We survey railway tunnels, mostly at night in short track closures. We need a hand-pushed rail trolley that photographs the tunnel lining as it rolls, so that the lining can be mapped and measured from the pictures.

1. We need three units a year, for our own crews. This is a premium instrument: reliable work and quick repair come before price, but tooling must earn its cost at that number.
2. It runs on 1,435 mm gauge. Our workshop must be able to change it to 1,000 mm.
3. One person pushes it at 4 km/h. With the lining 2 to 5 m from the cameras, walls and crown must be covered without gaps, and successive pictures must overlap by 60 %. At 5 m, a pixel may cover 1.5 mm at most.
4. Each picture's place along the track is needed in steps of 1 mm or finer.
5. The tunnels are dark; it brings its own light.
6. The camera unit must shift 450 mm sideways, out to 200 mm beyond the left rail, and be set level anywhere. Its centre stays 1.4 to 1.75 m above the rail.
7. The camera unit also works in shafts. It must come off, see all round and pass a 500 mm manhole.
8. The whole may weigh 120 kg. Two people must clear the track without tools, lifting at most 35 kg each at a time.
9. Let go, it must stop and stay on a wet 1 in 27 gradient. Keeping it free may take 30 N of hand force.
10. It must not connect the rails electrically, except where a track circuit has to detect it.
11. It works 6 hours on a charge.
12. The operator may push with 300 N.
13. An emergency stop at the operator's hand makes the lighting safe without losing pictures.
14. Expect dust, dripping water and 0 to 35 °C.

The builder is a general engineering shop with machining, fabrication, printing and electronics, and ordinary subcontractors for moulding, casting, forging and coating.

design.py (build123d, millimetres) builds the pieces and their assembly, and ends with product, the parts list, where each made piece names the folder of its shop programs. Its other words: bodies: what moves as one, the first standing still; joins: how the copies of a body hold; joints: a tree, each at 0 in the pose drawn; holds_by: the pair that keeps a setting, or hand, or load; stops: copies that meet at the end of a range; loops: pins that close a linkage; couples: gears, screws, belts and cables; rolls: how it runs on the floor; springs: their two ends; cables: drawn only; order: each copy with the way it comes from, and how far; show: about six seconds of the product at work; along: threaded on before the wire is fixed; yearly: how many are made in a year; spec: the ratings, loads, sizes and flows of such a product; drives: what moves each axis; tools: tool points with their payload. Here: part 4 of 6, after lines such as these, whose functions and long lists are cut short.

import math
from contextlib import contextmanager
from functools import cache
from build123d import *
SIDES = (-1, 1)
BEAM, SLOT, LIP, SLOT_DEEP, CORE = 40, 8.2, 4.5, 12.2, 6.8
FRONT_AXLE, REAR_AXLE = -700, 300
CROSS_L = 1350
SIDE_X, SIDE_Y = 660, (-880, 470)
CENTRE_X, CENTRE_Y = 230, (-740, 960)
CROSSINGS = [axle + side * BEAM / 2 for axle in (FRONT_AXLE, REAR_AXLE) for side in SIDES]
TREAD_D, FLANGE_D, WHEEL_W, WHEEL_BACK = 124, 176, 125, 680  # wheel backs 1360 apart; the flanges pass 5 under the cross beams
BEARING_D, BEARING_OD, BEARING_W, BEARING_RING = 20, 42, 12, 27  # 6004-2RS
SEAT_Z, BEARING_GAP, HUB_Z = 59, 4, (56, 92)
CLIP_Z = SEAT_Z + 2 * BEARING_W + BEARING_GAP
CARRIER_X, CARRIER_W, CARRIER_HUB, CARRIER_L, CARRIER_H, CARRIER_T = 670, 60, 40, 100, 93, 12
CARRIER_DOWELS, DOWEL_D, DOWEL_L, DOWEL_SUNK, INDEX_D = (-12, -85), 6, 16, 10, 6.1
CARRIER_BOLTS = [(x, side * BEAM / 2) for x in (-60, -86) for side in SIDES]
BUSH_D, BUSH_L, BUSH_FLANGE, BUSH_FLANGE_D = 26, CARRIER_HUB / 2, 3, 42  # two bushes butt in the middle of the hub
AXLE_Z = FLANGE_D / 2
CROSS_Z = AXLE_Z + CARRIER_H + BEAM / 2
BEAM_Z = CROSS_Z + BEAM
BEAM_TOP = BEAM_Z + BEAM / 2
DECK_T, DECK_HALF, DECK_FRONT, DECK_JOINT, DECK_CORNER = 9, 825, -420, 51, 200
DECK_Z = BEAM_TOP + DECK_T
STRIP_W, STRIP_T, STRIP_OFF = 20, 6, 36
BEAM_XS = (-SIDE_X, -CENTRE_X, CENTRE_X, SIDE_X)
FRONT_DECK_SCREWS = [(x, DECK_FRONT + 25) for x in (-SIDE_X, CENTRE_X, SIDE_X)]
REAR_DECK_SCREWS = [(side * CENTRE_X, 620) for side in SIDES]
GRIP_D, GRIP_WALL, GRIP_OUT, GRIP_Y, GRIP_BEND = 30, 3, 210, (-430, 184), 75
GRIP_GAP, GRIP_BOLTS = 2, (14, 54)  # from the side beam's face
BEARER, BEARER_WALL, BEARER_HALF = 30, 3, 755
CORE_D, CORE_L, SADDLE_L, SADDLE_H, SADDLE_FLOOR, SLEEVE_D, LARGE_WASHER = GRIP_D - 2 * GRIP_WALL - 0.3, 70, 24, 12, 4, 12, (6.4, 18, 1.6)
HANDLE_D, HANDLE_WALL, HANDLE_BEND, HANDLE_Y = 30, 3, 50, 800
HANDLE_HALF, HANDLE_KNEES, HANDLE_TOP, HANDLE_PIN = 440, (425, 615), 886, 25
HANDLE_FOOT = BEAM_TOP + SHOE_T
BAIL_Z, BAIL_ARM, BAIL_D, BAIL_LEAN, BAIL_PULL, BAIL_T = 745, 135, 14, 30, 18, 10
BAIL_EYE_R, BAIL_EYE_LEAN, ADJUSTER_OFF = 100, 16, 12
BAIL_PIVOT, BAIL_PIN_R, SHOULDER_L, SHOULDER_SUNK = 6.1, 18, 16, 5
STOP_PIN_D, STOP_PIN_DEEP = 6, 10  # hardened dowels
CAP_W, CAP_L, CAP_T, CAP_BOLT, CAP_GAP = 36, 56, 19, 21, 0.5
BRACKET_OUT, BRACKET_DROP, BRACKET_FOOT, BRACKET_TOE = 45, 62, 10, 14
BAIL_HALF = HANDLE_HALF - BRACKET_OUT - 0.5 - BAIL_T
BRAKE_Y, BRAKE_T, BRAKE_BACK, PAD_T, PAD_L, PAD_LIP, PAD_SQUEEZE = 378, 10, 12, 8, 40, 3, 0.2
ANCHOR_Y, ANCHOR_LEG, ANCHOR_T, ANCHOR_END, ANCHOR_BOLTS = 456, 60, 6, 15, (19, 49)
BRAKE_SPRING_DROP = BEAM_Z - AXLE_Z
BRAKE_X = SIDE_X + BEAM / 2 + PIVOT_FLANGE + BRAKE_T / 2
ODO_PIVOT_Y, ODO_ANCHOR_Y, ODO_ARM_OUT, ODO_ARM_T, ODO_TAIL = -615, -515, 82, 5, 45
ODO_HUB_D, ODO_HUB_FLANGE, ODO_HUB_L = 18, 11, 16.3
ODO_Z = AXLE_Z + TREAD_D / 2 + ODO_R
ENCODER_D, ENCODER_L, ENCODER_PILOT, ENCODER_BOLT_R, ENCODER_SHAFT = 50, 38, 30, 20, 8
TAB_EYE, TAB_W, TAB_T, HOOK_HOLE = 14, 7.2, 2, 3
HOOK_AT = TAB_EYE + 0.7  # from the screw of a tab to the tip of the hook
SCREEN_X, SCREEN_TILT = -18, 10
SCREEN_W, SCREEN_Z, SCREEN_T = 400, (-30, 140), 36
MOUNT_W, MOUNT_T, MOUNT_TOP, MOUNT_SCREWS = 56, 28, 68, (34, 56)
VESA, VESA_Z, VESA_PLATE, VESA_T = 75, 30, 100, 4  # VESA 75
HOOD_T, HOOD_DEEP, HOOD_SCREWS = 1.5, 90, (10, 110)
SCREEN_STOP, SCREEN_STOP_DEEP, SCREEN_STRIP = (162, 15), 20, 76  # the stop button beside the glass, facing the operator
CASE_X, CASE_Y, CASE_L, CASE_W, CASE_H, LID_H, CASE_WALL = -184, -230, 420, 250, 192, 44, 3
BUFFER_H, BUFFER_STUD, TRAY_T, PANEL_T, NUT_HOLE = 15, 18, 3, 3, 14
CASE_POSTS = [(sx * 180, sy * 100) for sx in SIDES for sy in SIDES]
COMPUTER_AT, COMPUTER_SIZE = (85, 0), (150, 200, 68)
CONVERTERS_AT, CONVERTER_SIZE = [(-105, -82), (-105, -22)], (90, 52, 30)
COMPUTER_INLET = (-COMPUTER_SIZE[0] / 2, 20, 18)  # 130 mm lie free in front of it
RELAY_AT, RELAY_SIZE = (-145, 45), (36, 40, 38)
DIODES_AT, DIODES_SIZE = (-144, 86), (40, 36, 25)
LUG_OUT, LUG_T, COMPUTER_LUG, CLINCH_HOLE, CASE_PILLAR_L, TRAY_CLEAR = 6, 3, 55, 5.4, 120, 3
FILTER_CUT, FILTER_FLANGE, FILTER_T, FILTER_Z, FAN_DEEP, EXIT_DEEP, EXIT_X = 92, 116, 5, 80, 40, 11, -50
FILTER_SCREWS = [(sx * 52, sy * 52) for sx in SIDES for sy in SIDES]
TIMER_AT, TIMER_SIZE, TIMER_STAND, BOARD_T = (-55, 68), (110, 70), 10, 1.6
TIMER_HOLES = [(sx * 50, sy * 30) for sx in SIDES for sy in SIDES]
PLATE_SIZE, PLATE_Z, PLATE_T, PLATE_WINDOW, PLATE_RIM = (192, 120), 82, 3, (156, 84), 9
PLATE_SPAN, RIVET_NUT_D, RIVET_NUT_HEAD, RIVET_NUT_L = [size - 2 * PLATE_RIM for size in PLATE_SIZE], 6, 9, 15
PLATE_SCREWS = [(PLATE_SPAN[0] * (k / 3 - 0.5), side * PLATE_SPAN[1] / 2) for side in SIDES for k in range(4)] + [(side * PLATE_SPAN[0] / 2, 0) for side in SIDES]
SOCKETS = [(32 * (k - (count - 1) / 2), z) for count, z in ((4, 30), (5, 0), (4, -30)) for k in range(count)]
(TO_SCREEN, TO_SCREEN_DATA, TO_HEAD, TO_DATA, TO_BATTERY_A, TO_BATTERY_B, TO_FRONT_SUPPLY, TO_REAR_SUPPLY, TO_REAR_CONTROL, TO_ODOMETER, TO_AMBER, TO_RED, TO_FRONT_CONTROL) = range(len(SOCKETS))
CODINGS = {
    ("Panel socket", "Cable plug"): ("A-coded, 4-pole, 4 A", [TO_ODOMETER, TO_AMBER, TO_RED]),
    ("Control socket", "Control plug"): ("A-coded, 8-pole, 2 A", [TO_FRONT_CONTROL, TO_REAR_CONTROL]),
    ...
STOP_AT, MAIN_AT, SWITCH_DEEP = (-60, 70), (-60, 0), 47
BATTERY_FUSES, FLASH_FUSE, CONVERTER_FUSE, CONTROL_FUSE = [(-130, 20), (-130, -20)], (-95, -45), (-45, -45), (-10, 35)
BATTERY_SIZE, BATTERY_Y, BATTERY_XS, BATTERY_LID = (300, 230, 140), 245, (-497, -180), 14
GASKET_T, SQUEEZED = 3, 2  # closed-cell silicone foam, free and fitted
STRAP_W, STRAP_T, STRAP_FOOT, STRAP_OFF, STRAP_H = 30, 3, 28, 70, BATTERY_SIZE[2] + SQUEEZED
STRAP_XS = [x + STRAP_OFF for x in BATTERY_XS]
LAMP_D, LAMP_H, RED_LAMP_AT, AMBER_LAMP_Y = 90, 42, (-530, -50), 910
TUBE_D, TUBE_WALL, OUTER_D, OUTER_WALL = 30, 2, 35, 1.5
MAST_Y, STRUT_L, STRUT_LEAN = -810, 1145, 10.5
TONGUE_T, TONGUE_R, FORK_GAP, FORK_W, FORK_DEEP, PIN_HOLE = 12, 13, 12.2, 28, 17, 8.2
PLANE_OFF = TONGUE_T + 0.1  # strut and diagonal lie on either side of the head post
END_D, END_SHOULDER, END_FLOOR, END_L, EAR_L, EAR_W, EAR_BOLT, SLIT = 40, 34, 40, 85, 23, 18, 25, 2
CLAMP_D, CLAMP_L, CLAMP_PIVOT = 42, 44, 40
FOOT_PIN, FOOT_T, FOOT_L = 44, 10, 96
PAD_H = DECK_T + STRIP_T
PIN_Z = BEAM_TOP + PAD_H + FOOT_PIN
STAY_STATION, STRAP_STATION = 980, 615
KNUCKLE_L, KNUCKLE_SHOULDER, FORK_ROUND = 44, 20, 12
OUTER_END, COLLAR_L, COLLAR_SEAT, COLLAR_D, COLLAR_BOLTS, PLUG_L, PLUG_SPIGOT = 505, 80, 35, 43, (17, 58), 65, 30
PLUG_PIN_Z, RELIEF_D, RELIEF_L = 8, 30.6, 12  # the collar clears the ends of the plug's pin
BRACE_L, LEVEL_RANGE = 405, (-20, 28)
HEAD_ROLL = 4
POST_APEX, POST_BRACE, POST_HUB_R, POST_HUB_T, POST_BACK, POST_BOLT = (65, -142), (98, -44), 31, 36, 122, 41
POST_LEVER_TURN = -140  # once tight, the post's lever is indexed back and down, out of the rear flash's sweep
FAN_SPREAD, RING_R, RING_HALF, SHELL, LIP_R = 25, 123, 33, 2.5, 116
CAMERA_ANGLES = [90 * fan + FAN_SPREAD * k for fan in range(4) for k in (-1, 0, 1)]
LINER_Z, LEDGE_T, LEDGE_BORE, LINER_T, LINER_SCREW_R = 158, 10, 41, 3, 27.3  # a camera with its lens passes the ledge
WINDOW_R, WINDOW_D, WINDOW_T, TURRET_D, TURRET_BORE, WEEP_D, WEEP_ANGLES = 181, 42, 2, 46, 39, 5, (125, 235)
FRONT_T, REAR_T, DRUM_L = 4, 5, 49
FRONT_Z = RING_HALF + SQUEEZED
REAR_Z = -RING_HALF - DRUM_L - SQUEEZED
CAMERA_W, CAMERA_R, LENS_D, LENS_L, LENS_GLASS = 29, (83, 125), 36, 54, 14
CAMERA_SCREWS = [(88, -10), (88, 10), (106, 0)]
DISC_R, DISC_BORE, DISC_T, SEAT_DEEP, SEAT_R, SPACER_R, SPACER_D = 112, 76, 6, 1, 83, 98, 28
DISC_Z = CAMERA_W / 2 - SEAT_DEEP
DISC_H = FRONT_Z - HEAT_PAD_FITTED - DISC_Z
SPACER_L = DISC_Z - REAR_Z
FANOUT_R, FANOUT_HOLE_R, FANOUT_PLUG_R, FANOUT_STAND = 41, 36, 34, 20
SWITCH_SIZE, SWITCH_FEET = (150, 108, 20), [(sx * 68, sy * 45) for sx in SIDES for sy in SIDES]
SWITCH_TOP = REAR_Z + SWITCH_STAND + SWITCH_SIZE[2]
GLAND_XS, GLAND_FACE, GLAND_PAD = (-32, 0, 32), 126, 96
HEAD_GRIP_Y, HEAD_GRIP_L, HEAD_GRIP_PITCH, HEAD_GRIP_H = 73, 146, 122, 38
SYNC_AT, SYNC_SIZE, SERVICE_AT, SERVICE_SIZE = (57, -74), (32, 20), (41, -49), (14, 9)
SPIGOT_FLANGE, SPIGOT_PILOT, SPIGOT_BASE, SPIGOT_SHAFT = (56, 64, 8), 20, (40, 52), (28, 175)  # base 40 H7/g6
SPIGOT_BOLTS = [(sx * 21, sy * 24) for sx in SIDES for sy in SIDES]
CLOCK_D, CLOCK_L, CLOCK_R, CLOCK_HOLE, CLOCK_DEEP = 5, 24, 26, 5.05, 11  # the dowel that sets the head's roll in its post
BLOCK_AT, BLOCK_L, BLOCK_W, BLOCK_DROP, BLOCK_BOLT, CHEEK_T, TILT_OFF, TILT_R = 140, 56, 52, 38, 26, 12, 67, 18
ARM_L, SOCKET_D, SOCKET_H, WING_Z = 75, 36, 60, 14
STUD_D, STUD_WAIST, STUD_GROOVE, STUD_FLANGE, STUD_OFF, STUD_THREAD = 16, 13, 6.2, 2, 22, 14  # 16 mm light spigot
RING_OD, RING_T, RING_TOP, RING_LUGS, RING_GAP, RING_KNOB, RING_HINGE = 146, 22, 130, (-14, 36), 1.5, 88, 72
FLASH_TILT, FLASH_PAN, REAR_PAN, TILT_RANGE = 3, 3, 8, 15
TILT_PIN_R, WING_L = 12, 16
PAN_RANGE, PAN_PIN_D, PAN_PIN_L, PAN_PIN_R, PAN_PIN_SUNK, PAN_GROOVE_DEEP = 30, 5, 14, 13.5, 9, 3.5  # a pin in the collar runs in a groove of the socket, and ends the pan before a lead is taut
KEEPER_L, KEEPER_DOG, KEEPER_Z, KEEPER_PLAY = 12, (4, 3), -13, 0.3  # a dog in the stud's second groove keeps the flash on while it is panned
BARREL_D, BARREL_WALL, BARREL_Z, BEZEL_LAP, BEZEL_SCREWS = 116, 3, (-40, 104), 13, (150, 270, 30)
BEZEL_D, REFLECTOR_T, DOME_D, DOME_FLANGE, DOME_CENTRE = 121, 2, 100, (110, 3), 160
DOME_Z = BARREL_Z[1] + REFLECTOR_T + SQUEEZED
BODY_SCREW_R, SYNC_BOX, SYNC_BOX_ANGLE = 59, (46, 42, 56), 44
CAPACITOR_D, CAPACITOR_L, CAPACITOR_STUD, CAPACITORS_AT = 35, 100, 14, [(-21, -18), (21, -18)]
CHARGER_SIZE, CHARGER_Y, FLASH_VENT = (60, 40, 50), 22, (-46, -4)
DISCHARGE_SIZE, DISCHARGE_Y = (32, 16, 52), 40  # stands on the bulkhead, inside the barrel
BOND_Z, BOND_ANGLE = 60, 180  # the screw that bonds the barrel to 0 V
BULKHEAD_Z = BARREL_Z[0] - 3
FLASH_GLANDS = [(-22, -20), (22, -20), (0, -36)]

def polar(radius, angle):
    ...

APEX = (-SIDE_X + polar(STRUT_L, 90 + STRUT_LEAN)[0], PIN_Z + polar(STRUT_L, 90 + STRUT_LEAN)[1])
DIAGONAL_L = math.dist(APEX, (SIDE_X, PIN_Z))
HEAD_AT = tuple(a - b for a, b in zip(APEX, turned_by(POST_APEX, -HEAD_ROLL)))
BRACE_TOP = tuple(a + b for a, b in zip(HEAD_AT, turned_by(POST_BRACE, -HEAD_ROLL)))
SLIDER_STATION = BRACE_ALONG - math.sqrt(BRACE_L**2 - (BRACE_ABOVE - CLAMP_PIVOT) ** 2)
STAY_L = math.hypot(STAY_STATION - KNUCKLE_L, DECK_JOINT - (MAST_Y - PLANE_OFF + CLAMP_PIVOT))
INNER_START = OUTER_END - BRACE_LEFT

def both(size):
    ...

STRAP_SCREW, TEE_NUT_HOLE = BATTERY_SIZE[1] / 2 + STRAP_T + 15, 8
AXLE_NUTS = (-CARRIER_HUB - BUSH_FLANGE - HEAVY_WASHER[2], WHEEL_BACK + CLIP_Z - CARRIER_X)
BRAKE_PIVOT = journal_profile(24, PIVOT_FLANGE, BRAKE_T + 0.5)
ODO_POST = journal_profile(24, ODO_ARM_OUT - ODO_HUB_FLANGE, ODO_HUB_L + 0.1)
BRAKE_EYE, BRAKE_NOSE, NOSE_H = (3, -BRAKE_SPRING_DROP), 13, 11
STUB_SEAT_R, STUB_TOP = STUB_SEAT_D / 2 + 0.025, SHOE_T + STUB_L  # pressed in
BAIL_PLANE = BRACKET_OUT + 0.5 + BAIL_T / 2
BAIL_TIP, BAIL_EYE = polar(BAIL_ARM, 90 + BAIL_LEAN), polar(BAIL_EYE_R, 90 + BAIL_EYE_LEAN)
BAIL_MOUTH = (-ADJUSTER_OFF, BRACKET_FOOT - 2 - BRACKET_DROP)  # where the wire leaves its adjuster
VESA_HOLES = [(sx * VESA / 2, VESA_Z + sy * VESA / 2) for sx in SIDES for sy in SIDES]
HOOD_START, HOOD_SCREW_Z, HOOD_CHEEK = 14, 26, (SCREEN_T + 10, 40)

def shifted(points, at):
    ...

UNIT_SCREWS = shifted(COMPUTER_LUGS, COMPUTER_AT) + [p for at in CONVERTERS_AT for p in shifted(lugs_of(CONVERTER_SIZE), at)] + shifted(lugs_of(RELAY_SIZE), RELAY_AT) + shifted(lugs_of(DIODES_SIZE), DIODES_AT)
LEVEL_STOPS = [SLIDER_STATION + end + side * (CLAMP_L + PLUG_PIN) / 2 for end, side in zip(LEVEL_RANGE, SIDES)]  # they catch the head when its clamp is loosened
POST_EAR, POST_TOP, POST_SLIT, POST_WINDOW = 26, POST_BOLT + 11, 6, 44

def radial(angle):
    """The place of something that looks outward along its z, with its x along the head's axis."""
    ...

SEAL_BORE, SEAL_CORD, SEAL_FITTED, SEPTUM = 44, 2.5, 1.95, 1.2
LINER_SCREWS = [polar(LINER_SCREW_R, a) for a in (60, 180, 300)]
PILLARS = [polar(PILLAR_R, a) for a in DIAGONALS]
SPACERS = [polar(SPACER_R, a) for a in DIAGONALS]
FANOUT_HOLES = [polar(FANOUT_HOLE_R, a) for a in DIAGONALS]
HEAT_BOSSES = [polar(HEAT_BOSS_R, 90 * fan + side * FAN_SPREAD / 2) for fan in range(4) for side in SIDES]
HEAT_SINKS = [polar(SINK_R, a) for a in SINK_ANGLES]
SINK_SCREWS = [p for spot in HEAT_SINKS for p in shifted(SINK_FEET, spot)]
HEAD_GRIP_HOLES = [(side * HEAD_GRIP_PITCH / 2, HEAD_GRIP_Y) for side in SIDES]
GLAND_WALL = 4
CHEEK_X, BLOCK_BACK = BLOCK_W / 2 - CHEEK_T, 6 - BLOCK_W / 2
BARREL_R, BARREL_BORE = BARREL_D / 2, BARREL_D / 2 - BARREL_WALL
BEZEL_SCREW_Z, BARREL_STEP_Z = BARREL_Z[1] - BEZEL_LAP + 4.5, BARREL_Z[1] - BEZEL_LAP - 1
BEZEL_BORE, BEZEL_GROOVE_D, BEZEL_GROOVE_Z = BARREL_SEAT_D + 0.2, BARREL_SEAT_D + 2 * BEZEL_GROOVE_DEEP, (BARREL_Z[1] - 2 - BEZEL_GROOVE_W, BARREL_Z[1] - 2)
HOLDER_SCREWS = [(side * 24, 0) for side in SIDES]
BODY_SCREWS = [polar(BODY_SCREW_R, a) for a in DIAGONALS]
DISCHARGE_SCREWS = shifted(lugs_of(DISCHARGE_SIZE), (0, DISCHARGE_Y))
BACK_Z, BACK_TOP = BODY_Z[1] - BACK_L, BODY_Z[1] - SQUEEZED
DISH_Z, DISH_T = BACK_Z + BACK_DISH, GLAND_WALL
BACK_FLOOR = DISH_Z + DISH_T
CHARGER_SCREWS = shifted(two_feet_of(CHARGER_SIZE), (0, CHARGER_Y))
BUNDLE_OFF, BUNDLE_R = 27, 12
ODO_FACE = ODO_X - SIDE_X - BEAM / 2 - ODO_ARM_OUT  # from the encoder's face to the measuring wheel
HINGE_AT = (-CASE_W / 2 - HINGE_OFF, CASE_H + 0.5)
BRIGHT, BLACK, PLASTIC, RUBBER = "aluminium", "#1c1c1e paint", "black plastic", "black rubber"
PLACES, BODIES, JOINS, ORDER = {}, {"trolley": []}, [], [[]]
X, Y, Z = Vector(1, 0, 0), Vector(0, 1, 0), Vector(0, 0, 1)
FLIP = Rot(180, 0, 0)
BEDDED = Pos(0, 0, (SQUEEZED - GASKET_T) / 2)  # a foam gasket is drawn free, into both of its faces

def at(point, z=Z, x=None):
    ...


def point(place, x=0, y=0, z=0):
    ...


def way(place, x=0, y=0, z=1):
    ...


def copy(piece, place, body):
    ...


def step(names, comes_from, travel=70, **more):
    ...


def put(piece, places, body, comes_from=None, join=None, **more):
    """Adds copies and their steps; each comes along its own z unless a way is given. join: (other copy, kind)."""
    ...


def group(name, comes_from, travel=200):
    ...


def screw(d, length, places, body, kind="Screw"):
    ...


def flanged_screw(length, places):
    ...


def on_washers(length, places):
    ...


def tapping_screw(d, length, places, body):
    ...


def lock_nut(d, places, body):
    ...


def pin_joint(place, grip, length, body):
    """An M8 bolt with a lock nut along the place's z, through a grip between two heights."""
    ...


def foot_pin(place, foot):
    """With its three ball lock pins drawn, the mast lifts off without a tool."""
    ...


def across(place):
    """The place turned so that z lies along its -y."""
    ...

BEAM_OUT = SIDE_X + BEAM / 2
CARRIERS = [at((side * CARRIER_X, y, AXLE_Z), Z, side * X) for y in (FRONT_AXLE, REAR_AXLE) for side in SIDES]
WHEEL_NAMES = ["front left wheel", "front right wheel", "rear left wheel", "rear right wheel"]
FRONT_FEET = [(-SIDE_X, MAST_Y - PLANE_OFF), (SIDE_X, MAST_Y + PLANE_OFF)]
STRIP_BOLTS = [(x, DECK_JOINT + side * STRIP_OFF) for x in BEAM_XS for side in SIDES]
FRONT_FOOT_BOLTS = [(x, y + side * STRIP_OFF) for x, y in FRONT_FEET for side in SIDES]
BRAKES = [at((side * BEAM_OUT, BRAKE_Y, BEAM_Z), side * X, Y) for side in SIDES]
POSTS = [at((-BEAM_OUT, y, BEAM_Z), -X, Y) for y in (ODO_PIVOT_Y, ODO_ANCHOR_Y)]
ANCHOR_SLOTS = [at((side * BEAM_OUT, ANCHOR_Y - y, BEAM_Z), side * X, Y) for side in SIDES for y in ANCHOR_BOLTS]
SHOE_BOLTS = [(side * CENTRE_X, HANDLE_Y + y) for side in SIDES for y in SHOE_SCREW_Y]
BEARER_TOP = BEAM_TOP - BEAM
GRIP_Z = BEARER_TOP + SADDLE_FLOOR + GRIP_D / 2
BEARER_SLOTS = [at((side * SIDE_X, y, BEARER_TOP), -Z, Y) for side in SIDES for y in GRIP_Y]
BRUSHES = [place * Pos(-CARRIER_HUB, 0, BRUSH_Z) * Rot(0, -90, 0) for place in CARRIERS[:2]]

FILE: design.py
with group("chassis", Z):
    cross_beams = put("Cross beam", [Pos(0, y, CROSS_Z) for y in (FRONT_AXLE, REAR_AXLE)], "trolley")
    carrier_bolts = [c * Pos(x, y, CARRIER_H - CARRIER_T) * FLIP for c in CARRIERS for x, y in CARRIER_BOLTS]
    put("Slot nut", [b * Pos(0, 0, -CARRIER_T - LIP) for b in carrier_bolts] + [Pos(x, y, CROSS_Z + BEAM / 2 - LIP) for x in BEAM_XS for y in CROSSINGS], "trolley", X, travel=CROSS_L + 30)
    for beam, y in zip(cross_beams, (FRONT_AXLE, REAR_AXLE)):
        put("Cross beam cap", [at((side * CROSS_L / 2, y, CROSS_Z), side * X, Y) for side in SIDES], "trolley", join=(beam, "press"))  # the caps' ribbed pegs are drawn smooth
    side_beams = put("Side beam", [Pos(side * SIDE_X, 0, BEAM_Z) for side in SIDES], "trolley")
    centre_beams = put("Centre beam", [Pos(side * CENTRE_X, 0, BEAM_Z) for side in SIDES], "trolley")
    on_top = STRIP_BOLTS + FRONT_FOOT_BOLTS + FRONT_DECK_SCREWS + REAR_DECK_SCREWS + SHOE_BOLTS + [(CENTRE_X, AMBER_LAMP_Y)]
    put("Slot nut", [at((x, y, BEAM_TOP - LIP), Z, Y) for x, y in on_top] + [p * Pos(0, 0, -LIP) for p in BRAKES + POSTS + ANCHOR_SLOTS + BEARER_SLOTS], "trolley", Y, travel=1800)
    flanged_screw(50, [Pos(x, y, BEAM_TOP) for x in BEAM_XS for y in CROSSINGS])
    for k, side in enumerate(SIDES):
        put("Beam cap", [at((side * SIDE_X, y, BEAM_Z), end * Y, X) for y, end in zip(SIDE_Y, SIDES)], "trolley", join=(side_beams[k], "press"))
        put("Beam cap", [at((side * CENTRE_X, y, BEAM_Z), end * Y, X) for y, end in zip(CENTRE_Y, SIDES)], "trolley", join=(centre_beams[k], "press"))
    carriers = []
    for place, name in zip(CARRIERS, WHEEL_NAMES):
        with group(f"{name} carrier", -Z):
            carriers.append(put("Wheel carrier", place, "trolley"))
            put("Carrier dowel", [place * Pos(x, 0, CARRIER_H - DOWEL_SUNK) for x in CARRIER_DOWELS], "trolley", join=(carriers[-1], "press"))
    screw(8, 22, carrier_bolts, "trolley")
    for carrier, place, name in zip(carriers, CARRIERS, WHEEL_NAMES):
        axle = place * Rot(0, 90, 0)
        hub = axle * Pos(0, 0, WHEEL_BACK - CARRIER_X)
        put("Insulating bush", [axle, axle * Pos(0, 0, -CARRIER_HUB) * FLIP], "trolley", join=(carrier, "press"))
        put("Axle", axle, "trolley", travel=90)
        put("Washer M16", axle * Pos(0, 0, -CARRIER_HUB - BUSH_FLANGE) * FLIP, "trolley")
        lock_nut(16, axle * Pos(0, 0, AXLE_NUTS[0]) * FLIP, "trolley")
        with group(name, way(axle)):
            wheel = put("Wheel", hub, name)
            for z in (SEAT_Z, CLIP_Z - BEARING_W):
                rings = copy("Bearing inner ring", hub * Pos(0, 0, z), "trolley"), copy("Bearing outer ring", hub * Pos(0, 0, z), name)
                step(rings, way(hub))
                JOINS.append([rings[1], wheel, "press"])
                if z == SEAT_Z:
                    put("Bearing spacer", hub * Pos(0, 0, z + BEARING_W), "trolley")
            put("Circlip", hub * Pos(0, 0, CLIP_Z), name, join=(wheel, "snap"))
        lock_nut(16, axle * Pos(0, 0, AXLE_NUTS[1]), "trolley")
    put("Shorting brush", BRUSHES, "trolley")

    for side, pivot, name in zip(SIDES, BRAKES, ("left brake", "right brake")):
        plane = at((side * BRAKE_X - BRAKE_T / 2, BRAKE_Y, BEAM_Z), X, Y)
        put("Brake pivot", pivot, "trolley")
        with group(name, side * X):
            lever = put("Brake lever", plane, name)
            put("Brake pad", plane, name, -Y, join=(lever, "glue"))
            put("Barrel nipple", plane * Pos(*BRAKE_EYE, BRAKE_T / 2), name, travel=15)
        on_washers(65, [pivot * Pos(0, 0, BRAKE_PIVOT[1][1][1])])
        put("Brake spring", at((side * BRAKE_X, BRAKE_Y + BRAKE_BACK, BEAM_Z - BRAKE_SPRING_DROP), Y), "trolley")
        put("Brake anchor", at((side * BEAM_OUT, ANCHOR_Y, (BEAM_Z + AXLE_Z) / 2), -side * Z, side * X), "trolley", Y)
        put("Cable adjuster", at((side * BRAKE_X, ANCHOR_Y, BEAM_Z - BRAKE_SPRING_DROP), Y), "trolley")
    screw(8, 16, [place * Pos(0, 0, ANCHOR_T) for place in ANCHOR_SLOTS], "trolley")

    ODO_PLANE = -BEAM_OUT - ODO_ARM_OUT
    ENCODER = at((ODO_PLANE, FRONT_AXLE, ODO_Z), -X, Y)
    SPRING_WAY = Vector(0, ODO_PIVOT_Y - ODO_ANCHOR_Y, -ODO_TAIL)
    TAIL_TAB = at((ODO_PLANE - ODO_ARM_T, ODO_PIVOT_Y, BEAM_Z - ODO_TAIL), -X, -SPRING_WAY)
    put("Odometer post", POSTS, "trolley")
    with group("odometer", -X):
        odometer_arm = put("Odometer arm", at((ODO_PLANE - ODO_ARM_T, ODO_PIVOT_Y, BEAM_Z), X, Y), "odometer arm")
        put("Odometer hub", POSTS[0] * Pos(0, 0, ODO_ARM_OUT - ODO_HUB_FLANGE), "odometer arm", X, join=(odometer_arm, "press"))
        put("Spring tab", TAIL_TAB, "odometer arm")
        screw(8, 22, TAIL_TAB * Pos(0, 0, TAB_T), "odometer arm")
        lock_nut(8, TAIL_TAB * Pos(0, 0, -ODO_ARM_T) * FLIP, "odometer arm")
        step([copy("Encoder", ENCODER, "odometer arm"), copy("Encoder shaft", ENCODER, "measuring wheel")], X)
        screw(3, 10, [ENCODER * Pos(*polar(ENCODER_BOLT_R, a), ODO_ARM_T) for a in (0, 120, 240)], "odometer arm")
        step([copy(piece, ENCODER * Pos(0, 0, ODO_FACE), "measuring wheel") for piece in ("Measuring wheel", "Measuring tyre")], -X)
        put("Set screw", ENCODER * Pos(0, ENCODER_SHAFT / 2 + 5.98, ODO_FACE - 4) * Rot(-90, 0, 0), "measuring wheel")
    post_ends = [p * Pos(0, 0, ODO_POST[1][1][1]) for p in POSTS]
    tab = at(post_ends[1].position, -X, SPRING_WAY)
    on_washers(100, post_ends[:1])
    put("Spring tab", tab, "trolley")
    screw(8, 100, tab * Pos(0, 0, TAB_T), "trolley")
    hook, far_hook = (Vector(point(place, HOOK_AT, 0, TAB_T / 2)) for place in (tab, TAIL_TAB))
    put("Odometer spring", at(hook, far_hook - hook, (far_hook - hook).cross(X).cross(far_hook - hook)), "trolley", -X)
    for y, name in zip(GRIP_Y, ("front bearer", "rear bearer")):
        with group(name, -Z):
            bearer = put("Handle bearer", Pos(0, y, BEARER_TOP - BEARER / 2), "trolley")
            put("Bearer plug", [at((side * BEARER_HALF, y, BEARER_TOP - BEARER / 2), side * X, Y) for side in SIDES], "trolley", join=(bearer, "press"))
    flanged_screw(40, [place * Pos(0, 0, BEARER) for place in BEARER_SLOTS])
    grip_bolts = [Pos(side * (BEAM_OUT + x), y, BEARER_TOP) for side in SIDES for x in GRIP_BOLTS for y in GRIP_Y]
    put("Handle saddle", [at(place.position, X, Y) for place in grip_bolts], "trolley", Z, travel=20)
    for side, name in zip(SIDES, ("left carrying handle", "right carrying handle")):
        with group(name, Z):
            grip = put("Carrying handle", at((side * BEAM_OUT, (side < 0) * sum(GRIP_Y), GRIP_Z), Z, side * X), "trolley")
            put("Handle core", [at((side * (BEAM_OUT + GRIP_GAP), y, GRIP_Z), side * X, Y) for y in GRIP_Y], "trolley", -side * X, join=(grip, "glue"), travel=CORE_L + 10)
    under_bearer = [place * Pos(0, 0, -BEARER) for place in grip_bolts]
    put("Crush sleeve", under_bearer, "trolley", -Z, travel=BEARER + 5)
    put("Large washer M6", [place * FLIP for place in under_bearer], "trolley", travel=10)
    screw(6, 55, [place * FLIP * Pos(0, 0, LARGE_WASHER[2]) for place in under_bearer], "trolley")

put("Front deck", Pos(0, 0, BEAM_TOP), "trolley")
put("Rear deck", Pos(0, 0, BEAM_TOP), "trolley")
flanged_screw(20, [Pos(x, y, DECK_Z) for x, y in FRONT_DECK_SCREWS + REAR_DECK_SCREWS])
put("Edge strip", [Pos(0, DECK_JOINT + side * STRIP_OFF, DECK_Z) for side in SIDES], "trolley")
screw(8, 25, [Pos(x, y, DECK_Z + STRIP_T) for x, y in STRIP_BOLTS[2:]], "trolley", "Button screw")
put("Foot pad", [Pos(x, y, BEAM_TOP) for x, y in FRONT_FEET], "trolley")
put("Mast foot", [Pos(x, y, BEAM_TOP + PAD_H) for x, y in (*FRONT_FEET, (-SIDE_X, DECK_JOINT))], "trolley")
screw(8, 35, [Pos(x, y, BEAM_TOP + PAD_H + FOOT_T) for x, y in FRONT_FOOT_BOLTS + STRIP_BOLTS[:2]], "trolley")
put("Amber lamp", Pos(CENTRE_X, AMBER_LAMP_Y, BEAM_TOP), "trolley")
put("Red lamp", Pos(*RED_LAMP_AT, DECK_Z), "trolley")
put("Washer M8", Pos(*RED_LAMP_AT, BEAM_TOP) * FLIP, "trolley")
lock_nut(8, Pos(*RED_LAMP_AT, BEAM_TOP - 1.6) * FLIP, "trolley")

for side, name in zip(SIDES, ("left handle foot", "right handle foot")):
    with group(name, Z):
        shoe = put("Handle foot", Pos(side * CENTRE_X, HANDLE_Y, BEAM_TOP), "trolley")
        put("Handle stub", Pos(side * CENTRE_X, HANDLE_Y, BEAM_TOP), "trolley", -Z, join=(shoe, "press"), travel=STUB_TOP + 10)
screw(8, 35, [Pos(x, y, HANDLE_FOOT) for x, y in SHOE_BOLTS], "trolley")
handle = put("Push handle", Pos(0, HANDLE_Y, HANDLE_FOOT), "trolley", travel=120)
screw(6, 20, [at((side * CENTRE_X, HANDLE_Y - HANDLE_D / 2, HANDLE_FOOT + HANDLE_PIN), -Y) for side in SIDES], "trolley", "Button screw")


def close_clamp(cap, place, other):
    """A cap and two screws draw a split clamp shut on the push handle."""
    name = put(cap, place, "trolley", way(place, -1, 0, 0))
    screw(5, 30, [place * Pos(-CAP_T, side * CAP_BOLT, 0) * Rot(0, -90, 0) for side in SIDES], "trolley")
    JOINS.extend([[other, handle, "clamp"], [name, handle, "clamp"]])


MOUNT = Pos(SCREEN_X, HANDLE_Y, HANDLE_TOP) * Rot(SCREEN_TILT, 0, 0) * at((0, 0, 0), X, Y)
SCREEN_PLATE = MOUNT * Pos(MOUNT_T, 0, 0) * Rot(0, 90, 0)
SCREEN = SCREEN_PLATE * Pos(0, 0, VESA_T)
with group("screen", way(SCREEN)):
    put("Screen mount", MOUNT, "trolley")
    put("Screen plate", SCREEN_PLATE, "trolley")
    screw(5, 12, [SCREEN * Pos(0, y, 0) for y in MOUNT_SCREWS], "trolley", "Sunk screw")
    put("Monitor", SCREEN, "trolley")
    put("Handle stop button", SCREEN * Pos(*SCREEN_STOP, SCREEN_T), "trolley")
    screw(4, 10, [SCREEN_PLATE * Pos(x, y, 0) * FLIP for x, y in VESA_HOLES], "trolley", "Button screw")
    put("Sun hood", SCREEN, "trolley")
    screw(4, 8, [SCREEN * Pos(s * (SCREEN_W / 2 + HOOD_T), y, HOOD_SCREW_Z) * Rot(0, s * 90, 0) for s in SIDES for y in HOOD_SCREWS], "trolley", "Button screw")
close_clamp("Screen cap", MOUNT, "Screen mount-1")

BRACKETS = [at((side * HANDLE_HALF, HANDLE_Y, BAIL_Z), Z, -side * X) for side in SIDES]
SLACK_WAY = (Vector(0, *BAIL_MOUTH) - Vector(0, *BAIL_EYE)).normalized()  # of the wires, with the bail let go
for side, place in zip(SIDES, BRACKETS):
    bracket = put("Bail bracket", place, "trolley", -side * X)
    close_clamp("Bracket cap", place, bracket)
    put("Bail stop pin", place * Pos(BRACKET_OUT - STOP_PIN_DEEP, -side * BAIL_PIN_R, 0) * Rot(0, 90, 0), "trolley", join=(bracket, "press"))
    plane = at((side * (HANDLE_HALF - BAIL_PLANE) - BAIL_T / 2, HANDLE_Y, BAIL_Z), X, Y)
    put("Bail lever", plane, "bail", -side * X)
    put("Shoulder screw", place * Pos(BRACKET_OUT - SHOULDER_SUNK + SHOULDER_L, 0, 0) * Rot(0, 90, 0), "trolley")
    put("Barrel nipple", at(point(plane, *BAIL_EYE, BAIL_T / 2), X, SLACK_WAY), "bail", travel=15)
    put("Cable adjuster", place * Pos(BAIL_PLANE, side * ADJUSTER_OFF, -BRACKET_DROP) * FLIP * Rot(0, 0, 180), "trolley", travel=40)  # the handle's leg slants past below
put("Bail bar", at((0, HANDLE_Y + BAIL_TIP[0], BAIL_Z + BAIL_TIP[1]), X), "bail", -Y)
screw(6, 20, [at((side * (BAIL_HALF + BAIL_T), HANDLE_Y + BAIL_TIP[0], BAIL_Z + BAIL_TIP[1]), side * X) for side in SIDES], "bail", "Button screw")

for x, strap_x in zip(BATTERY_XS, STRAP_XS):
    step([copy(piece, Pos(x, BATTERY_Y, DECK_Z), "trolley") for piece in ("Battery", "Battery lid")], Z)
    put("Tee nut", [Pos(strap_x, BATTERY_Y + side * STRAP_SCREW, BEAM_TOP) * FLIP for side in SIDES], "trolley", travel=20)
    with group(f"battery strap at {strap_x}", Z):
        battery_strap = put("Battery strap", Pos(strap_x, BATTERY_Y, DECK_Z), "trolley")
        put("Strap pad", Pos(strap_x, BATTERY_Y, DECK_Z + STRAP_H - GASKET_T), "trolley", -Z, join=(battery_strap, "glue"), travel=160)
    put("Thumb screw", [Pos(strap_x, BATTERY_Y + side * STRAP_SCREW, DECK_Z + STRAP_T) for side in SIDES], "trolley")

CASE = Pos(CASE_X, CASE_Y, DECK_Z)
TRAY = CASE * Pos(0, 0, CASE_WALL + BUFFER_H)
TRAY_TOP = TRAY * Pos(0, 0, TRAY_T)
PANEL = TRAY_TOP * Pos(0, 0, CASE_PILLAR_L)
END_WALL = CASE * at((-CASE_L / 2, 0, PLATE_Z), -X, -Y)
PLATE = END_WALL * Pos(0, 0, SQUEEZED)
TIMER = TRAY_TOP * Pos(*TIMER_AT, TIMER_STAND)
with group("case", Z):
    step([copy("Case", CASE, "trolley"), copy("Case lid", CASE * Pos(0, *HINGE_AT) * Rot(90, 0, 0), "lid")], Z)
    put("Rivet nut", [END_WALL * Pos(x, y) for x, y in PLATE_SCREWS], "trolley", join=("Case-1", "crimp"), travel=RIVET_NUT_L + 5)
    put("Rubber buffer", [CASE * Pos(x, y, CASE_WALL) for x, y in CASE_POSTS], "trolley")
    lock_nut(6, [CASE * Pos(x, y) * FLIP for x, y in CASE_POSTS], "trolley")
put("Knurled nut", [CASE * Pos(x, y, -DECK_T) * FLIP for x, y in CASE_POSTS], "trolley", travel=20)  # with these off, the whole case lifts away
with group("connector plate", -X):
    connector_plate = put("Connector plate", PLATE, "trolley")
    for (socket, _), (_, spots) in CODINGS.items():
        put(socket, [PLATE * Pos(*SOCKETS[k], PLATE_T) for k in spots], "trolley")
    put("Panel nut M16", [PLATE * Pos(x, y) * FLIP for x, y in SOCKETS], "trolley")
    put("Plate gasket", END_WALL * BEDDED, "trolley", X, join=(connector_plate, "glue"))
screw(4, 16, [PLATE * Pos(x, y, PLATE_T) for x, y in PLATE_SCREWS], "trolley", "Button screw")
for piece, place, wall in (("Filter fan", CASE * at((CASE_L / 2, 0, FILTER_Z), X, Y), CASE_WALL), ("Exit filter", CASE * at((EXIT_X, CASE_W / 2 - 1, FILTER_Z), Y, -X), CASE_WALL - 1)):
    put(piece, place, "trolley")
    screw(4, 16, [place * Pos(x, y, FILTER_T) for x, y in FILTER_SCREWS], "trolley", "Button screw")
    lock_nut(4, [place * Pos(x, y, -wall) * FLIP for x, y in FILTER_SCREWS], "trolley")
with group("tray", Z):
    tray = put("Case tray", TRAY, "trolley")
    put("Clinch nut", [TRAY * Pos(x, y) * FLIP for x, y in UNIT_SCREWS], "trolley", join=(tray, "press"), travel=10)
    put("Short standoff", [TIMER * Pos(x, y, -TIMER_STAND) for x, y in TIMER_HOLES], "trolley")
    screw(3, 8, [TRAY * Pos(x, y) * FLIP for x, y in shifted(TIMER_HOLES, TIMER_AT)], "trolley")
put("Case pillar", [TRAY_TOP * Pos(x, y) for x, y in CASE_POSTS], "trolley", travel=CASE_H)
for piece, spot in (("Computer", COMPUTER_AT), ("Camera converter", CONVERTERS_AT[0]), ("Computer converter", CONVERTERS_AT[1]), ("Flash relay", RELAY_AT), ("Diode module", DIODES_AT)):
    put(piece, TRAY_TOP * Pos(*spot), "trolley", travel=CASE_H)
screw(4, 10, [TRAY_TOP * Pos(x, y, LUG_T) for x, y in UNIT_SCREWS], "trolley", "Button screw")
put("Cable plug", TRAY_TOP * Pos(*COMPUTER_AT) * Pos(*COMPUTER_INLET) * Rot(0, -90, 0), "trolley", travel=20)
put("Timing board", TIMER, "trolley", travel=CASE_H)
screw(3, 6, [TIMER * Pos(x, y, BOARD_T) for x, y in TIMER_HOLES], "trolley")
with group("panel", Z):
    case_panel = put("Case panel", PANEL, "trolley")
    put("Panel seal", PANEL, "trolley", join=(case_panel, "glue"))
    for piece, spots, nut in (("Stop button", [STOP_AT], "Panel nut M22"), ("Main switch", [MAIN_AT], "Panel nut M22"),
                              ("Battery fuse", BATTERY_FUSES, "Panel nut M16"), ("Branch fuse", [FLASH_FUSE, CONVERTER_FUSE], "Panel nut M16"), ("Control fuse", [CONTROL_FUSE], "Panel nut M16")):
        put(piece, [PANEL * Pos(x, y, PANEL_T) for x, y in spots], "trolley")
        put(nut, [PANEL * Pos(x, y) * FLIP for x, y in spots], "trolley")
screw(6, 12, [PANEL * Pos(x, y, PANEL_T) for x, y in CASE_POSTS], "trolley", "Button screw")
PLUGS = [PLATE * Pos(x, y, PLATE_T + 12) for x, y in SOCKETS]
for (_, plug), (_, spots) in CODINGS.items():
    put(plug, [PLUGS[k] for k in spots], "trolley")


def in_cross_plane(start, end, y):
    """A place on a pin of the mast: z runs from start to end, y along the track."""
    along = Vector(end[0] - start[0], 0, end[1] - start[1]).normalized()
    return at((start[0], y, start[1]), along, Y.cross(along))


def pinch(piece, place, tube_name, body):
    put(piece, place, body, way(place, 0, 0, -1), join=(tube_name, "clamp"))
    screw(6, 18, across(place * Pos(EAR_BOLT, -EAR_W / 2, END_L - EAR_L / 2)), body)


def clamp_lever(place, x, z, body, turn):
    put("Lever M6", across(place * Pos(x, -EAR_W / 2, z)) * Rot(0, 0, turn), body)


HALF_TURN = Rot(0, 0, 180)
STRUT = in_cross_plane((-SIDE_X, PIN_Z), APEX, MAST_Y - PLANE_OFF)
DIAGONAL = in_cross_plane((SIDE_X, PIN_Z), APEX, MAST_Y + PLANE_OFF)
STAY_CLAMP = STRUT * Pos(0, 0, STAY_STATION) * Rot(0, 0, -90)
KNUCKLE = in_cross_plane((-SIDE_X, PIN_Z), APEX, DECK_JOINT)
stay_foot, stay_top = Vector(point(KNUCKLE, z=KNUCKLE_L)), Vector(point(STAY_CLAMP, -CLAMP_PIVOT))
STAY = at(stay_foot, stay_top - stay_foot, Vector(way(STRUT, -1, 0, 0)).cross(stay_top - stay_foot))
SLIDER = DIAGONAL * Pos(0, 0, SLIDER_STATION) * HALF_TURN
brace_foot = point(SLIDER, -CLAMP_PIVOT)
BRACE = in_cross_plane(brace_foot[::2], BRACE_TOP, MAST_Y + PLANE_OFF)
COLLAR = DIAGONAL * Pos(0, 0, OUTER_END - COLLAR_SEAT) * HALF_TURN

with group("upright", Z):
    strut = put("Upright strut", STRUT * Pos(0, 0, END_FLOOR), "mast")
    put("Tube clamp", STAY_CLAMP, "mast", join=(strut, "clamp"), travel=180)
    screw(6, 18, across(STAY_CLAMP * Pos(EAR_BOLT + 1, -EAR_W / 2, 0)), "mast")
    pinch("Pinch end", STRUT, strut, "mast")
    pinch("Bright pinch end", STRUT * Pos(0, 0, STRUT_L) * Rot(0, 180, 0), strut, "mast")
foot_pin(across(STRUT), 1)
put("Stay knuckle", KNUCKLE, "mast")
foot_pin(across(KNUCKLE), 3)
with group("stay", Y):
    stay = put("Rear stay", STAY * Pos(0, 0, END_FLOOR), "mast")
    pinch("Bright pinch end", STAY * HALF_TURN, stay, "mast")
    pinch("Pinch end", STAY * Pos(0, 0, STAY_L) * Rot(0, 180, 0), stay, "mast")
pin_joint(across(STAY), both(FORK_W), 40, "mast")
pin_joint(across(STAY * Pos(0, 0, STAY_L)), both(FORK_W), 40, "mast")

with group("diagonal", Z):
    inner = put("Long diagonal", DIAGONAL * Pos(0, 0, INNER_START), "diagonal")
    put("Slide plug", DIAGONAL * Pos(0, 0, INNER_START), "diagonal", way(DIAGONAL, 0, 0, -1))
    put("Plug pin", across(DIAGONAL * Pos(0, TUBE_D / 2, INNER_START + PLUG_PIN_Z)), "diagonal", join=(inner, "press"))
    collar = put("Slide collar", COLLAR, "outer tube", travel=1400)
    put("Tube clamp", SLIDER, "slider", travel=400)
    clamp_lever(SLIDER, EAR_BOLT + 1, 0, "slider", -70)
    put("Level stop pin", [across(DIAGONAL * Pos(0, 20, station)) for station in LEVEL_STOPS], "diagonal", join=(inner, "press"))
    put("Apex end", DIAGONAL * Pos(0, 0, DIAGONAL_L) * Rot(0, 180, 0), "diagonal", way(DIAGONAL), join=(inner, "glue"))
    outer = put("Outer tube", DIAGONAL * Pos(0, 0, END_FLOOR), "outer tube", way(DIAGONAL, 0, 0, -1), join=(collar, "clamp"), travel=120)
    put("Foot end", DIAGONAL, "outer tube", way(DIAGONAL, 0, 0, -1), join=(outer, "glue"))
    screw(6, 18, across(COLLAR * Pos(EAR_BOLT + 2, -EAR_W / 2, COLLAR_BOLTS[0])), "outer tube")
    clamp_lever(COLLAR, EAR_BOLT + 2, COLLAR_BOLTS[1], "outer tube", -60)
foot_pin(across(DIAGONAL), 2)

POST = across(Pos(HEAD_AT[0], MAST_Y, HEAD_AT[1]) * Rot(0, HEAD_ROLL, 0))

RING = POST * Pos(0, 0, POST_BACK)
post = put("Head post", POST, "head", Z)
OUTSIDE = PLANE_OFF + TONGUE_T / 2
pin_joint(POST * Pos(*POST_APEX), (-OUTSIDE, OUTSIDE), 50, "diagonal")
with group("brace", way(DIAGONAL, 1, 0, 0)):
    brace = put("Short brace", BRACE * Pos(0, 0, END_FLOOR), "brace")
    pinch("Pinch end", BRACE, brace, "brace")
    pinch("Pinch end", BRACE * Pos(0, 0, BRACE_L) * FLIP, brace, "brace")
pin_joint(across(BRACE), both(FORK_W), 40, "slider")
pin_joint(POST * Pos(*POST_BRACE), (-OUTSIDE, TONGUE_T / 2), 35, "head")

FRONT = RING * Pos(0, 0, FRONT_Z)
FACE = FRONT * Pos(0, 0, FRONT_T)
REAR = RING * Pos(0, 0, REAR_Z - REAR_T)
BACK = REAR * Rot(0, 180, 0)
DRUM = RING * Pos(0, 0, REAR_Z + SQUEEZED)
DISC = RING * Pos(0, 0, DISC_Z)
FANOUT = RING * Pos(0, 0, SWITCH_TOP + FANOUT_STAND)
GLANDS = [across(DRUM * Pos(x, -GLAND_FACE, DRUM_L / 2)) for x in GLAND_XS]
HOODS = [RING * radial(a) for a in CAMERA_ANGLES]


def bolt_spigot(piece, face, cover_t):
    spigot = put(piece, face, "head")
    screw(6, 20, [face * Pos(x, y, SPIGOT_FLANGE[2]) for x, y in SPIGOT_BOLTS], "head")
    lock_nut(6, [face * Pos(x, y, -cover_t) * FLIP for x, y in SPIGOT_BOLTS], "head")
    return spigot


with group("head", -Y):
    rear_cover = put("Rear cover", REAR, "head")
    rear_spigot = bolt_spigot("Rear spigot", BACK, REAR_T)
    put("Clocking pin", BACK * Pos(0, -CLOCK_R), "head", join=(rear_spigot, "press"))
    put("Heat sink", [REAR * Pos(x, y) * FLIP for x, y in HEAT_SINKS], "head")
    screw(4, 10, [REAR * Pos(x, y, REAR_T) for x, y in SINK_SCREWS], "head", "Button screw")
    put("Ethernet switch", REAR * Pos(0, 0, REAR_T), "head")
    screw(4, 12, [REAR * Pos(x, y) * FLIP for x, y in SWITCH_FEET], "head", "Button screw")
    put("Desiccant", REAR * Pos(0, 88, REAR_T), "head", join=(rear_cover, "glue"))
    put("Long standoff", [FANOUT * Pos(x, y, -FANOUT_STAND) for x, y in FANOUT_HOLES], "head")
    put("Trigger board", FANOUT, "head")  # all leads are plugged into it and the switch now, while both lie open
    screw(3, 6, [FANOUT * Pos(x, y, BOARD_T) for x, y in FANOUT_HOLES], "head")
    put("Carrier spacer", [DISC * Pos(x, y, -SPACER_L) for x, y in SPACERS], "head")
    screw(5, 16, [REAR * Pos(x, y) * FLIP for x, y in SPACERS], "head")
    put("Pillar", [REAR * Pos(x, y, REAR_T) for x, y in PILLARS], "head")
    screw(6, 18, [REAR * Pos(x, y) * FLIP for x, y in PILLARS], "head")
    put("Cover gasket", REAR * Pos(0, 0, REAR_T) * BEDDED, "head", travel=130)
    with group("shell", -Y):
        drum = put("Switch drum", DRUM, "head")
        put("Gland M16", GLANDS[::2], "head")
        put("Vent", GLANDS[1], "head")
        put("Panel nut M16", [g * Pos(0, 0, -GLAND_WALL) * FLIP for g in GLANDS], "head")
        fans = [put("Hood fan", RING * Rot(0, 0, 90 * k), "head", join=(drum, "glue"), travel=120) for k in range(4)]
        JOINS.extend([fan, neighbour, "glue"] for fan, neighbour in zip(fans, fans[1:] + fans[:1]))
    camera_carrier = put("Camera carrier", DISC, "head")
    screw(5, 16, [DISC * Pos(x, y, DISC_T) for x, y in SPACERS], "head")
    put("Heat pad", [DISC * Pos(x, y, DISC_H) for x, y in HEAT_BOSSES], "head", join=(camera_carrier, "glue"))
    for k, (angle, hood) in enumerate(zip(CAMERA_ANGLES, HOODS), 1):
        with group(f"camera {k}", way(hood)):  # its lens is tightened and focused on the bench; each goes in, and comes out, through its own hood
            put("Camera", RING * Rot(0, 0, angle), "head")
            step([copy(piece, hood * Pos(0, 0, CAMERA_R[1]), "head") for piece in ("Lens", "Lens glass")], way(hood))
        screw(3, 8, [DISC * Rot(0, 0, angle) * Pos(x, y, DISC_T) for x, y in CAMERA_SCREWS], "head")
        put("Window seal", hood * Pos(0, 0, LINER_Z - SEAL_FITTED / 2), "head")
        with group(f"liner {k}", way(hood)):
            liner = put("Hood liner", hood, "head")
            put("Window", hood * Pos(0, 0, WINDOW_R), "head", join=(liner, "glue"))
        tapping_screw(2.2, 9.5, [hood * Pos(x, y, LINER_Z + LINER_T) for x, y in LINER_SCREWS], "head")
    put("Cover gasket", RING * Pos(0, 0, RING_HALF) * BEDDED, "head")
    with group("front cover", -Y):
        front_cover = put("Front cover", FRONT, "head")
        front_spigot = bolt_spigot("Spigot", FACE, FRONT_T)
        put("Head handle", FACE * Pos(0, HEAD_GRIP_Y), "head")
        screw(6, 20, [FACE * Pos(x, y, 8) for x, y in HEAD_GRIP_HOLES], "head")
        lock_nut(6, [FRONT * Pos(x, y) * FLIP for x, y in HEAD_GRIP_HOLES], "head")
        put("Sync socket", FACE * Pos(*SYNC_AT), "head", join=(front_cover, "glue"))
        put("Service socket", FACE * Pos(*SERVICE_AT), "head", join=(front_cover, "glue"))
    put("Thumb screw", [FACE * Pos(x, y) for x, y in PILLARS], "head")
JOINS.append([post, rear_spigot, "clamp"])
put("Lever M8", POST * Pos(-POST_EAR / 2, POST_BOLT) * Rot(0, -90, 0) * Rot(0, 0, POST_LEVER_TURN), "head")


def mount_flash(end, face, spigot, hanging, tilt, pan):
    """One bracket and flash on a spigot; the flash hangs under the socket or stands on it."""
    clamp, arm_body, body = face * Pos(0, 0, BLOCK_AT), f"{end} flash arm", f"{end} flash"
    pivot = clamp * Pos(0, 0, TILT_OFF) * Rot(-tilt, 0, 0)
    arm = pivot * Pos(CHEEK_X + 0.5 - SOCKET_D / 2, 0, ARM_L) * Rot(-90, 0, 0)
    spindle = arm * Rot(0, 0, pan) * Rot(0 if hanging else 180, 0, 0) * Pos(0, 0, -SOCKET_H / 2 - STUD_FLANGE)
    collar = across(spindle) * Pos(-STUD_OFF, -RING_TOP, 0)
    flash = collar * Rot(0, 0 if hanging else 180, 0)
    put("Spigot clamp", clamp, "head", join=(spigot, "clamp"))
    put("Thumb screw", clamp * Pos(BLOCK_BACK) * Rot(0, -90, 0), "head")
    put("Lever M6", clamp * Pos(EAR_W / 2, -BLOCK_BOLT - 3) * Rot(0, 90, 0) * Rot(0, 0, -140), "head")
    socket = put("Socket arm", arm, arm_body, way(clamp))
    put("Tilt stop pin", arm * Pos(SOCKET_D / 2 - CHEEK_T, ARM_L + TILT_PIN_R, 0) * Rot(0, 90, 0), arm_body, join=(socket, "press"))
    put("Tilt knob", pivot * Pos(BLOCK_W / 2) * Rot(0, 90, 0), arm_body)
    with group(body, way(spindle, 0, 0, -1)):
        barrel = put("Flash barrel", flash, body)
        shell = put("Flash body", flash, body, way(flash, 0, 0, -1), join=(barrel, "glue"))
        put("Flash capacitor", [flash * Pos(x, y, BULKHEAD_Z) for x, y in CAPACITORS_AT], body, way(flash, 0, 0, -1), travel=180)
        lock_nut(8, [flash * Pos(x, y, BARREL_Z[0]) for x, y in CAPACITORS_AT], body)
        put("Discharge relay", flash * Pos(0, DISCHARGE_Y, BARREL_Z[0]), body, travel=160)
        screw(4, 12, [flash * Pos(x, y, BARREL_Z[0] + LUG_T) for x, y in DISCHARGE_SCREWS], body, "Button screw")
        lock_nut(4, [flash * Pos(x, y, BULKHEAD_Z) * FLIP for x, y in DISCHARGE_SCREWS], body)
        bond = flash * Pos(0, 0, BOND_Z) * radial(BOND_ANGLE)
        screw(4, 10, bond * Pos(0, 0, BARREL_R), body, "Button screw")
        lock_nut(4, bond * Pos(0, 0, BARREL_BORE - 0.15) * FLIP, body)
        lamp = flash * Pos(0, 0, BARREL_Z[1] + REFLECTOR_T)
        with group(f"{end} lamp", way(flash)):
            put("Reflector", flash * Pos(0, 0, BARREL_Z[1]), body)
            holder = put("Lamp holder", lamp, body)
            screw(3, 8, [lamp * Pos(x, y, -REFLECTOR_T) * FLIP for x, y in HOLDER_SCREWS], body)
            put("Xenon tube", lamp, body, join=(holder, "press"))  # its pins plug into spring contacts
        put("Dome gasket", lamp * BEDDED, body)
        put("Dome", flash, body)
        put("Dome gasket", flash * Pos(0, 0, DOME_Z + DOME_FLANGE[1]) * BEDDED, body)
        with group(f"{end} bezel", way(flash)):
            put("Flash bezel", flash, body)
            put("Bezel seal", flash * Pos(0, 0, sum(BEZEL_GROOVE_Z) / 2), body, way(flash, 0, 0, -1))
        screw(3, 6, [flash * Pos(0, 0, BEZEL_SCREW_Z) * radial(a) * Pos(0, 0, BEZEL_D / 2) for a in BEZEL_SCREWS], body, "Button screw")
        with group(f"{end} flash back", way(flash, 0, 0, -1)):
            back = put("Flash back", flash, body)
            put("Back gasket", flash * Pos(0, 0, BACK_TOP), body, join=(back, "glue"))
            put("Gland M12", [flash * Pos(x, y, DISH_Z) * FLIP for x, y in FLASH_GLANDS], body)
            put("Panel nut M12", [flash * Pos(x, y, BACK_FLOOR) for x, y in FLASH_GLANDS], body)
            put("Vent", flash * Pos(*FLASH_VENT, DISH_Z) * FLIP, body)
            put("Panel nut M16", flash * Pos(*FLASH_VENT, BACK_FLOOR), body)
            put("Flash charger", flash * Pos(0, CHARGER_Y, BACK_FLOOR), body)
            screw(4, 10, [flash * Pos(x, y, DISH_Z) * FLIP for x, y in CHARGER_SCREWS], body, "Button screw")
        tapping_screw(3.5, 16, [flash * Pos(x, y, DISH_Z) * FLIP for x, y in BODY_SCREWS], body)
        saddle = flash * Rot(0, 0, SYNC_BOX_ANGLE)
        box = put("Sync box", saddle, body, way(saddle, 1, 0, 0))
        strap = put("Sync strap", saddle, body, join=(shell, "tie"), in_place="tied")
        JOINS.append([strap, box, "tie"])
        collar_saddle = put("Collar saddle", collar, body, way(collar, 1, 0, 0), join=(barrel, "clamp"))
        put("Collar jaw", collar, body, way(collar, -1, 0, 0), join=(barrel, "clamp"))
        screw(6, 20, collar * Pos(0, -RING_HINGE, RING_T / 2), body, "Button screw")
        put("Collar knob", collar * Pos(RING_LUGS[1], RING_KNOB) * Rot(0, 90, 0), body)
        put("Flash stud", spindle, body, way(spindle))
        put("Pan stop pin", spindle * Pos(-PAN_PIN_R, 0, -PAN_PIN_SUNK), body, join=(collar_saddle, "press"))
    put("Keeper screw", arm * Pos(-STUD_WAIST / 2 - KEEPER_PLAY - KEEPER_L, 0, KEEPER_Z) * Rot(0, -90, 0), arm_body)
    put("Wing screw", across(arm * Pos(0, -STUD_WAIST / 2 - WING_L, WING_Z)) * Rot(0, 0, 90), arm_body)
    return pivot, arm, flash


FRONT_PIVOT, FRONT_ARM, FRONT_FLASH = mount_flash("front", FACE, front_spigot, True, FLASH_TILT, -FLASH_PAN)
REAR_PIVOT, REAR_ARM, REAR_FLASH = mount_flash("rear", BACK, rear_spigot, False, 0, -REAR_PAN)

STRAP = STRUT * Pos(0, 0, STRAP_STATION) * Rot(0, 0, 30)
put("Cable strap", STRAP, "mast", join=(strut, "tie"), in_place="tied")
TIES = [Pos(-HANDLE_HALF, HANDLE_Y, HANDLE_KNEES[1] + 32)]
put("Cable tie", TIES, "trolley", join=(handle, "tie"), in_place="tied")


# ---------------------------------------------------------------- cables

def cable(d, *stops, finish=RUBBER):
    """Each stop is (body, point) or (body, point, direction)."""
    points = [Vector(s[1]) for s in stops]
    near = [points[min(k + 1, len(points) - 1)] - points[max(k - 1, 0)] for k in range(len(points))]
    return {"d": d, "finish": finish, "through": [[s[0], [round(v, 2) for v in p], [round(v, 4) for v in Vector(s[2] if len(s) > 2 else n).normalized()]] for s, p, n in zip(stops, points, near)]}


def on(body, place, spot, direction=None):
    return (body, point(place, *spot), way(place, *direction)) if direction else (body, point(place, *spot))


def along(body, place, *spots):
    """Stops on one body; three more numbers after a spot give the cable's direction there."""
    return [on(body, place, spot[:3], spot[3:]) for spot in spots]


def plugged(socket):
    return on("trolley", PLUGS[socket], (0, 0, 42), (0, 0, -1))


def behind(socket):
    return (18 - PLATE_T - SQUEEZED - CASE_L / 2, -SOCKETS[socket][0], PLATE_Z + SOCKETS[socket][1], -1, 0, 0)


def in_bundle(k):
    x, y = polar(7.5, 60 * k)
    return on("mast", STRAP, (x, y - BUNDLE_OFF, 0), (0, 0, -1))


def beside(k, body, *spots):
    x, y = polar(7.5, 60 * k + 30)
    return along(body, Pos(x, y), *spots)


WORLD, UP, DOWN = Location(), (0, 0, 1), (0, 0, -1)
CABLES = []

# Down the mast: the head's bundle, and the front flash's pair
HEAD_DROP = [(-885, -860, 1299), (-869, -860, 1220), (-838, -860, 1113), (-795, -855, 1020)]
HEAD_RUN = [(-722, -846, 868), (-686, -770, 796), (-603, -600, 624), (-520, -430, 470)]
FLASH_DROP = [(-919, -950, 1254), (-882, -910, 1176), (-862, -890, 1104), (-816, -872, 1030)]
FLASH_RUN = [(-718, -842, 862), (-712, -800, 775), (-715, -740, 661), (-711, -650, 573), (-702, -480, 499), (-700, -330, 410)]


def down_the_mast(k, socket, drop, run):
    """The cable ends in a drip loop, lower than its plug."""
    loop = along("trolley", PLUGS[socket], (30, 5, 150, -0.6, -1, 0), (4, -24, 110, 0, 0, -1))
    return [*beside(k, "head", drop[0]), *beside(k, "mast", *drop[1:]), in_bundle(k), *beside(k, "mast", *run[:2]), *beside(k, "trolley", *run[2:]), *loop, plugged(socket)]


def out_of_flash(body, flash, gland):
    x, y = FLASH_GLANDS[gland]
    return along(body, flash, (x, CHARGER_Y - CHARGER_SIZE[1] / 2, BACK_FLOOR + 38, 0, -1, 0), (x, y, DISH_Z + 14, *DOWN), (x, y, DISH_Z - 23, *DOWN))


BOARD_FACE, GLAND_Z = SWITCH_TOP + FANOUT_STAND + BOARD_T, REAR_Z + SQUEEZED + DRUM_L / 2
for k, socket, x, inside in ((3, TO_DATA, GLAND_XS[0], [(GLAND_XS[0], -SWITCH_SIZE[1] / 2, SWITCH_TOP - 9, 0, -1, 0)]),
                             (4, TO_HEAD, GLAND_XS[2], [(0, 0, BOARD_FACE, *UP), (16, -16, -10), (38, -40, -26), (38, -76, -46)])):
    gland = [(x, 10 - GLAND_FACE, GLAND_Z, 0, -1, 0), (x, -GLAND_FACE - 26, GLAND_Z, 0, -1, 0)]
    CABLES.append(cable(7, *along("head", RING, *inside, *gland), *down_the_mast(k, socket, HEAD_DROP, HEAD_RUN)))
for gland, d, front, rear in ((0, 6, TO_FRONT_SUPPLY, TO_REAR_SUPPLY), (1, 4.5, TO_FRONT_CONTROL, TO_REAR_CONTROL)):
    x, y = FLASH_GLANDS[gland]
    bight = along("front flash", FRONT_FLASH, (x - 22, y + 4, BACK_Z - 30, -1, 0.4, 0), (x - 40, y + 34, BACK_Z - 32, 0, 1, 0), (x - 14, y + 58, BACK_Z - 36, 1, 0, 0), (x + 10, y + 28, BACK_Z - 40, 0, -1, 0), (x, y - 50, BACK_Z - 40))  # slack for tilt and pan
    CABLES.append(cable(d, *out_of_flash("front flash", FRONT_FLASH, gland), *bight, *down_the_mast(2 - gland, front, FLASH_DROP, FLASH_RUN)))
    round_drum = [(*polar(r + 9 * gland, a), z) for r, a, z in ((180, 112, -88), (162, 150, -70), (162, 190, -70), (172, 228, -72))]
    CABLES.append(cable(d, *out_of_flash("rear flash", REAR_FLASH, gland), *along("head", RING, *round_drum, (70 + 9 * gland, -225, -80)), *down_the_mast(5 + gland, rear, HEAD_DROP, HEAD_RUN)))
for d, middle, drop, run in ((22, (0, 0), HEAD_DROP, HEAD_RUN), (14, polar(6.5, 120), FLASH_DROP, FLASH_RUN)):  # the braided sleeves round both bundles; the strap squeezes them into one
    place = Pos(*middle)
    CABLES.append(cable(d, *along("mast", place, *drop[1:]), on("mast", STRAP, (middle[0] / 2, middle[1] / 2 - BUNDLE_OFF, 0), DOWN), *along("mast", place, *run[:2]), *along("trolley", place, *run[2:-1])))
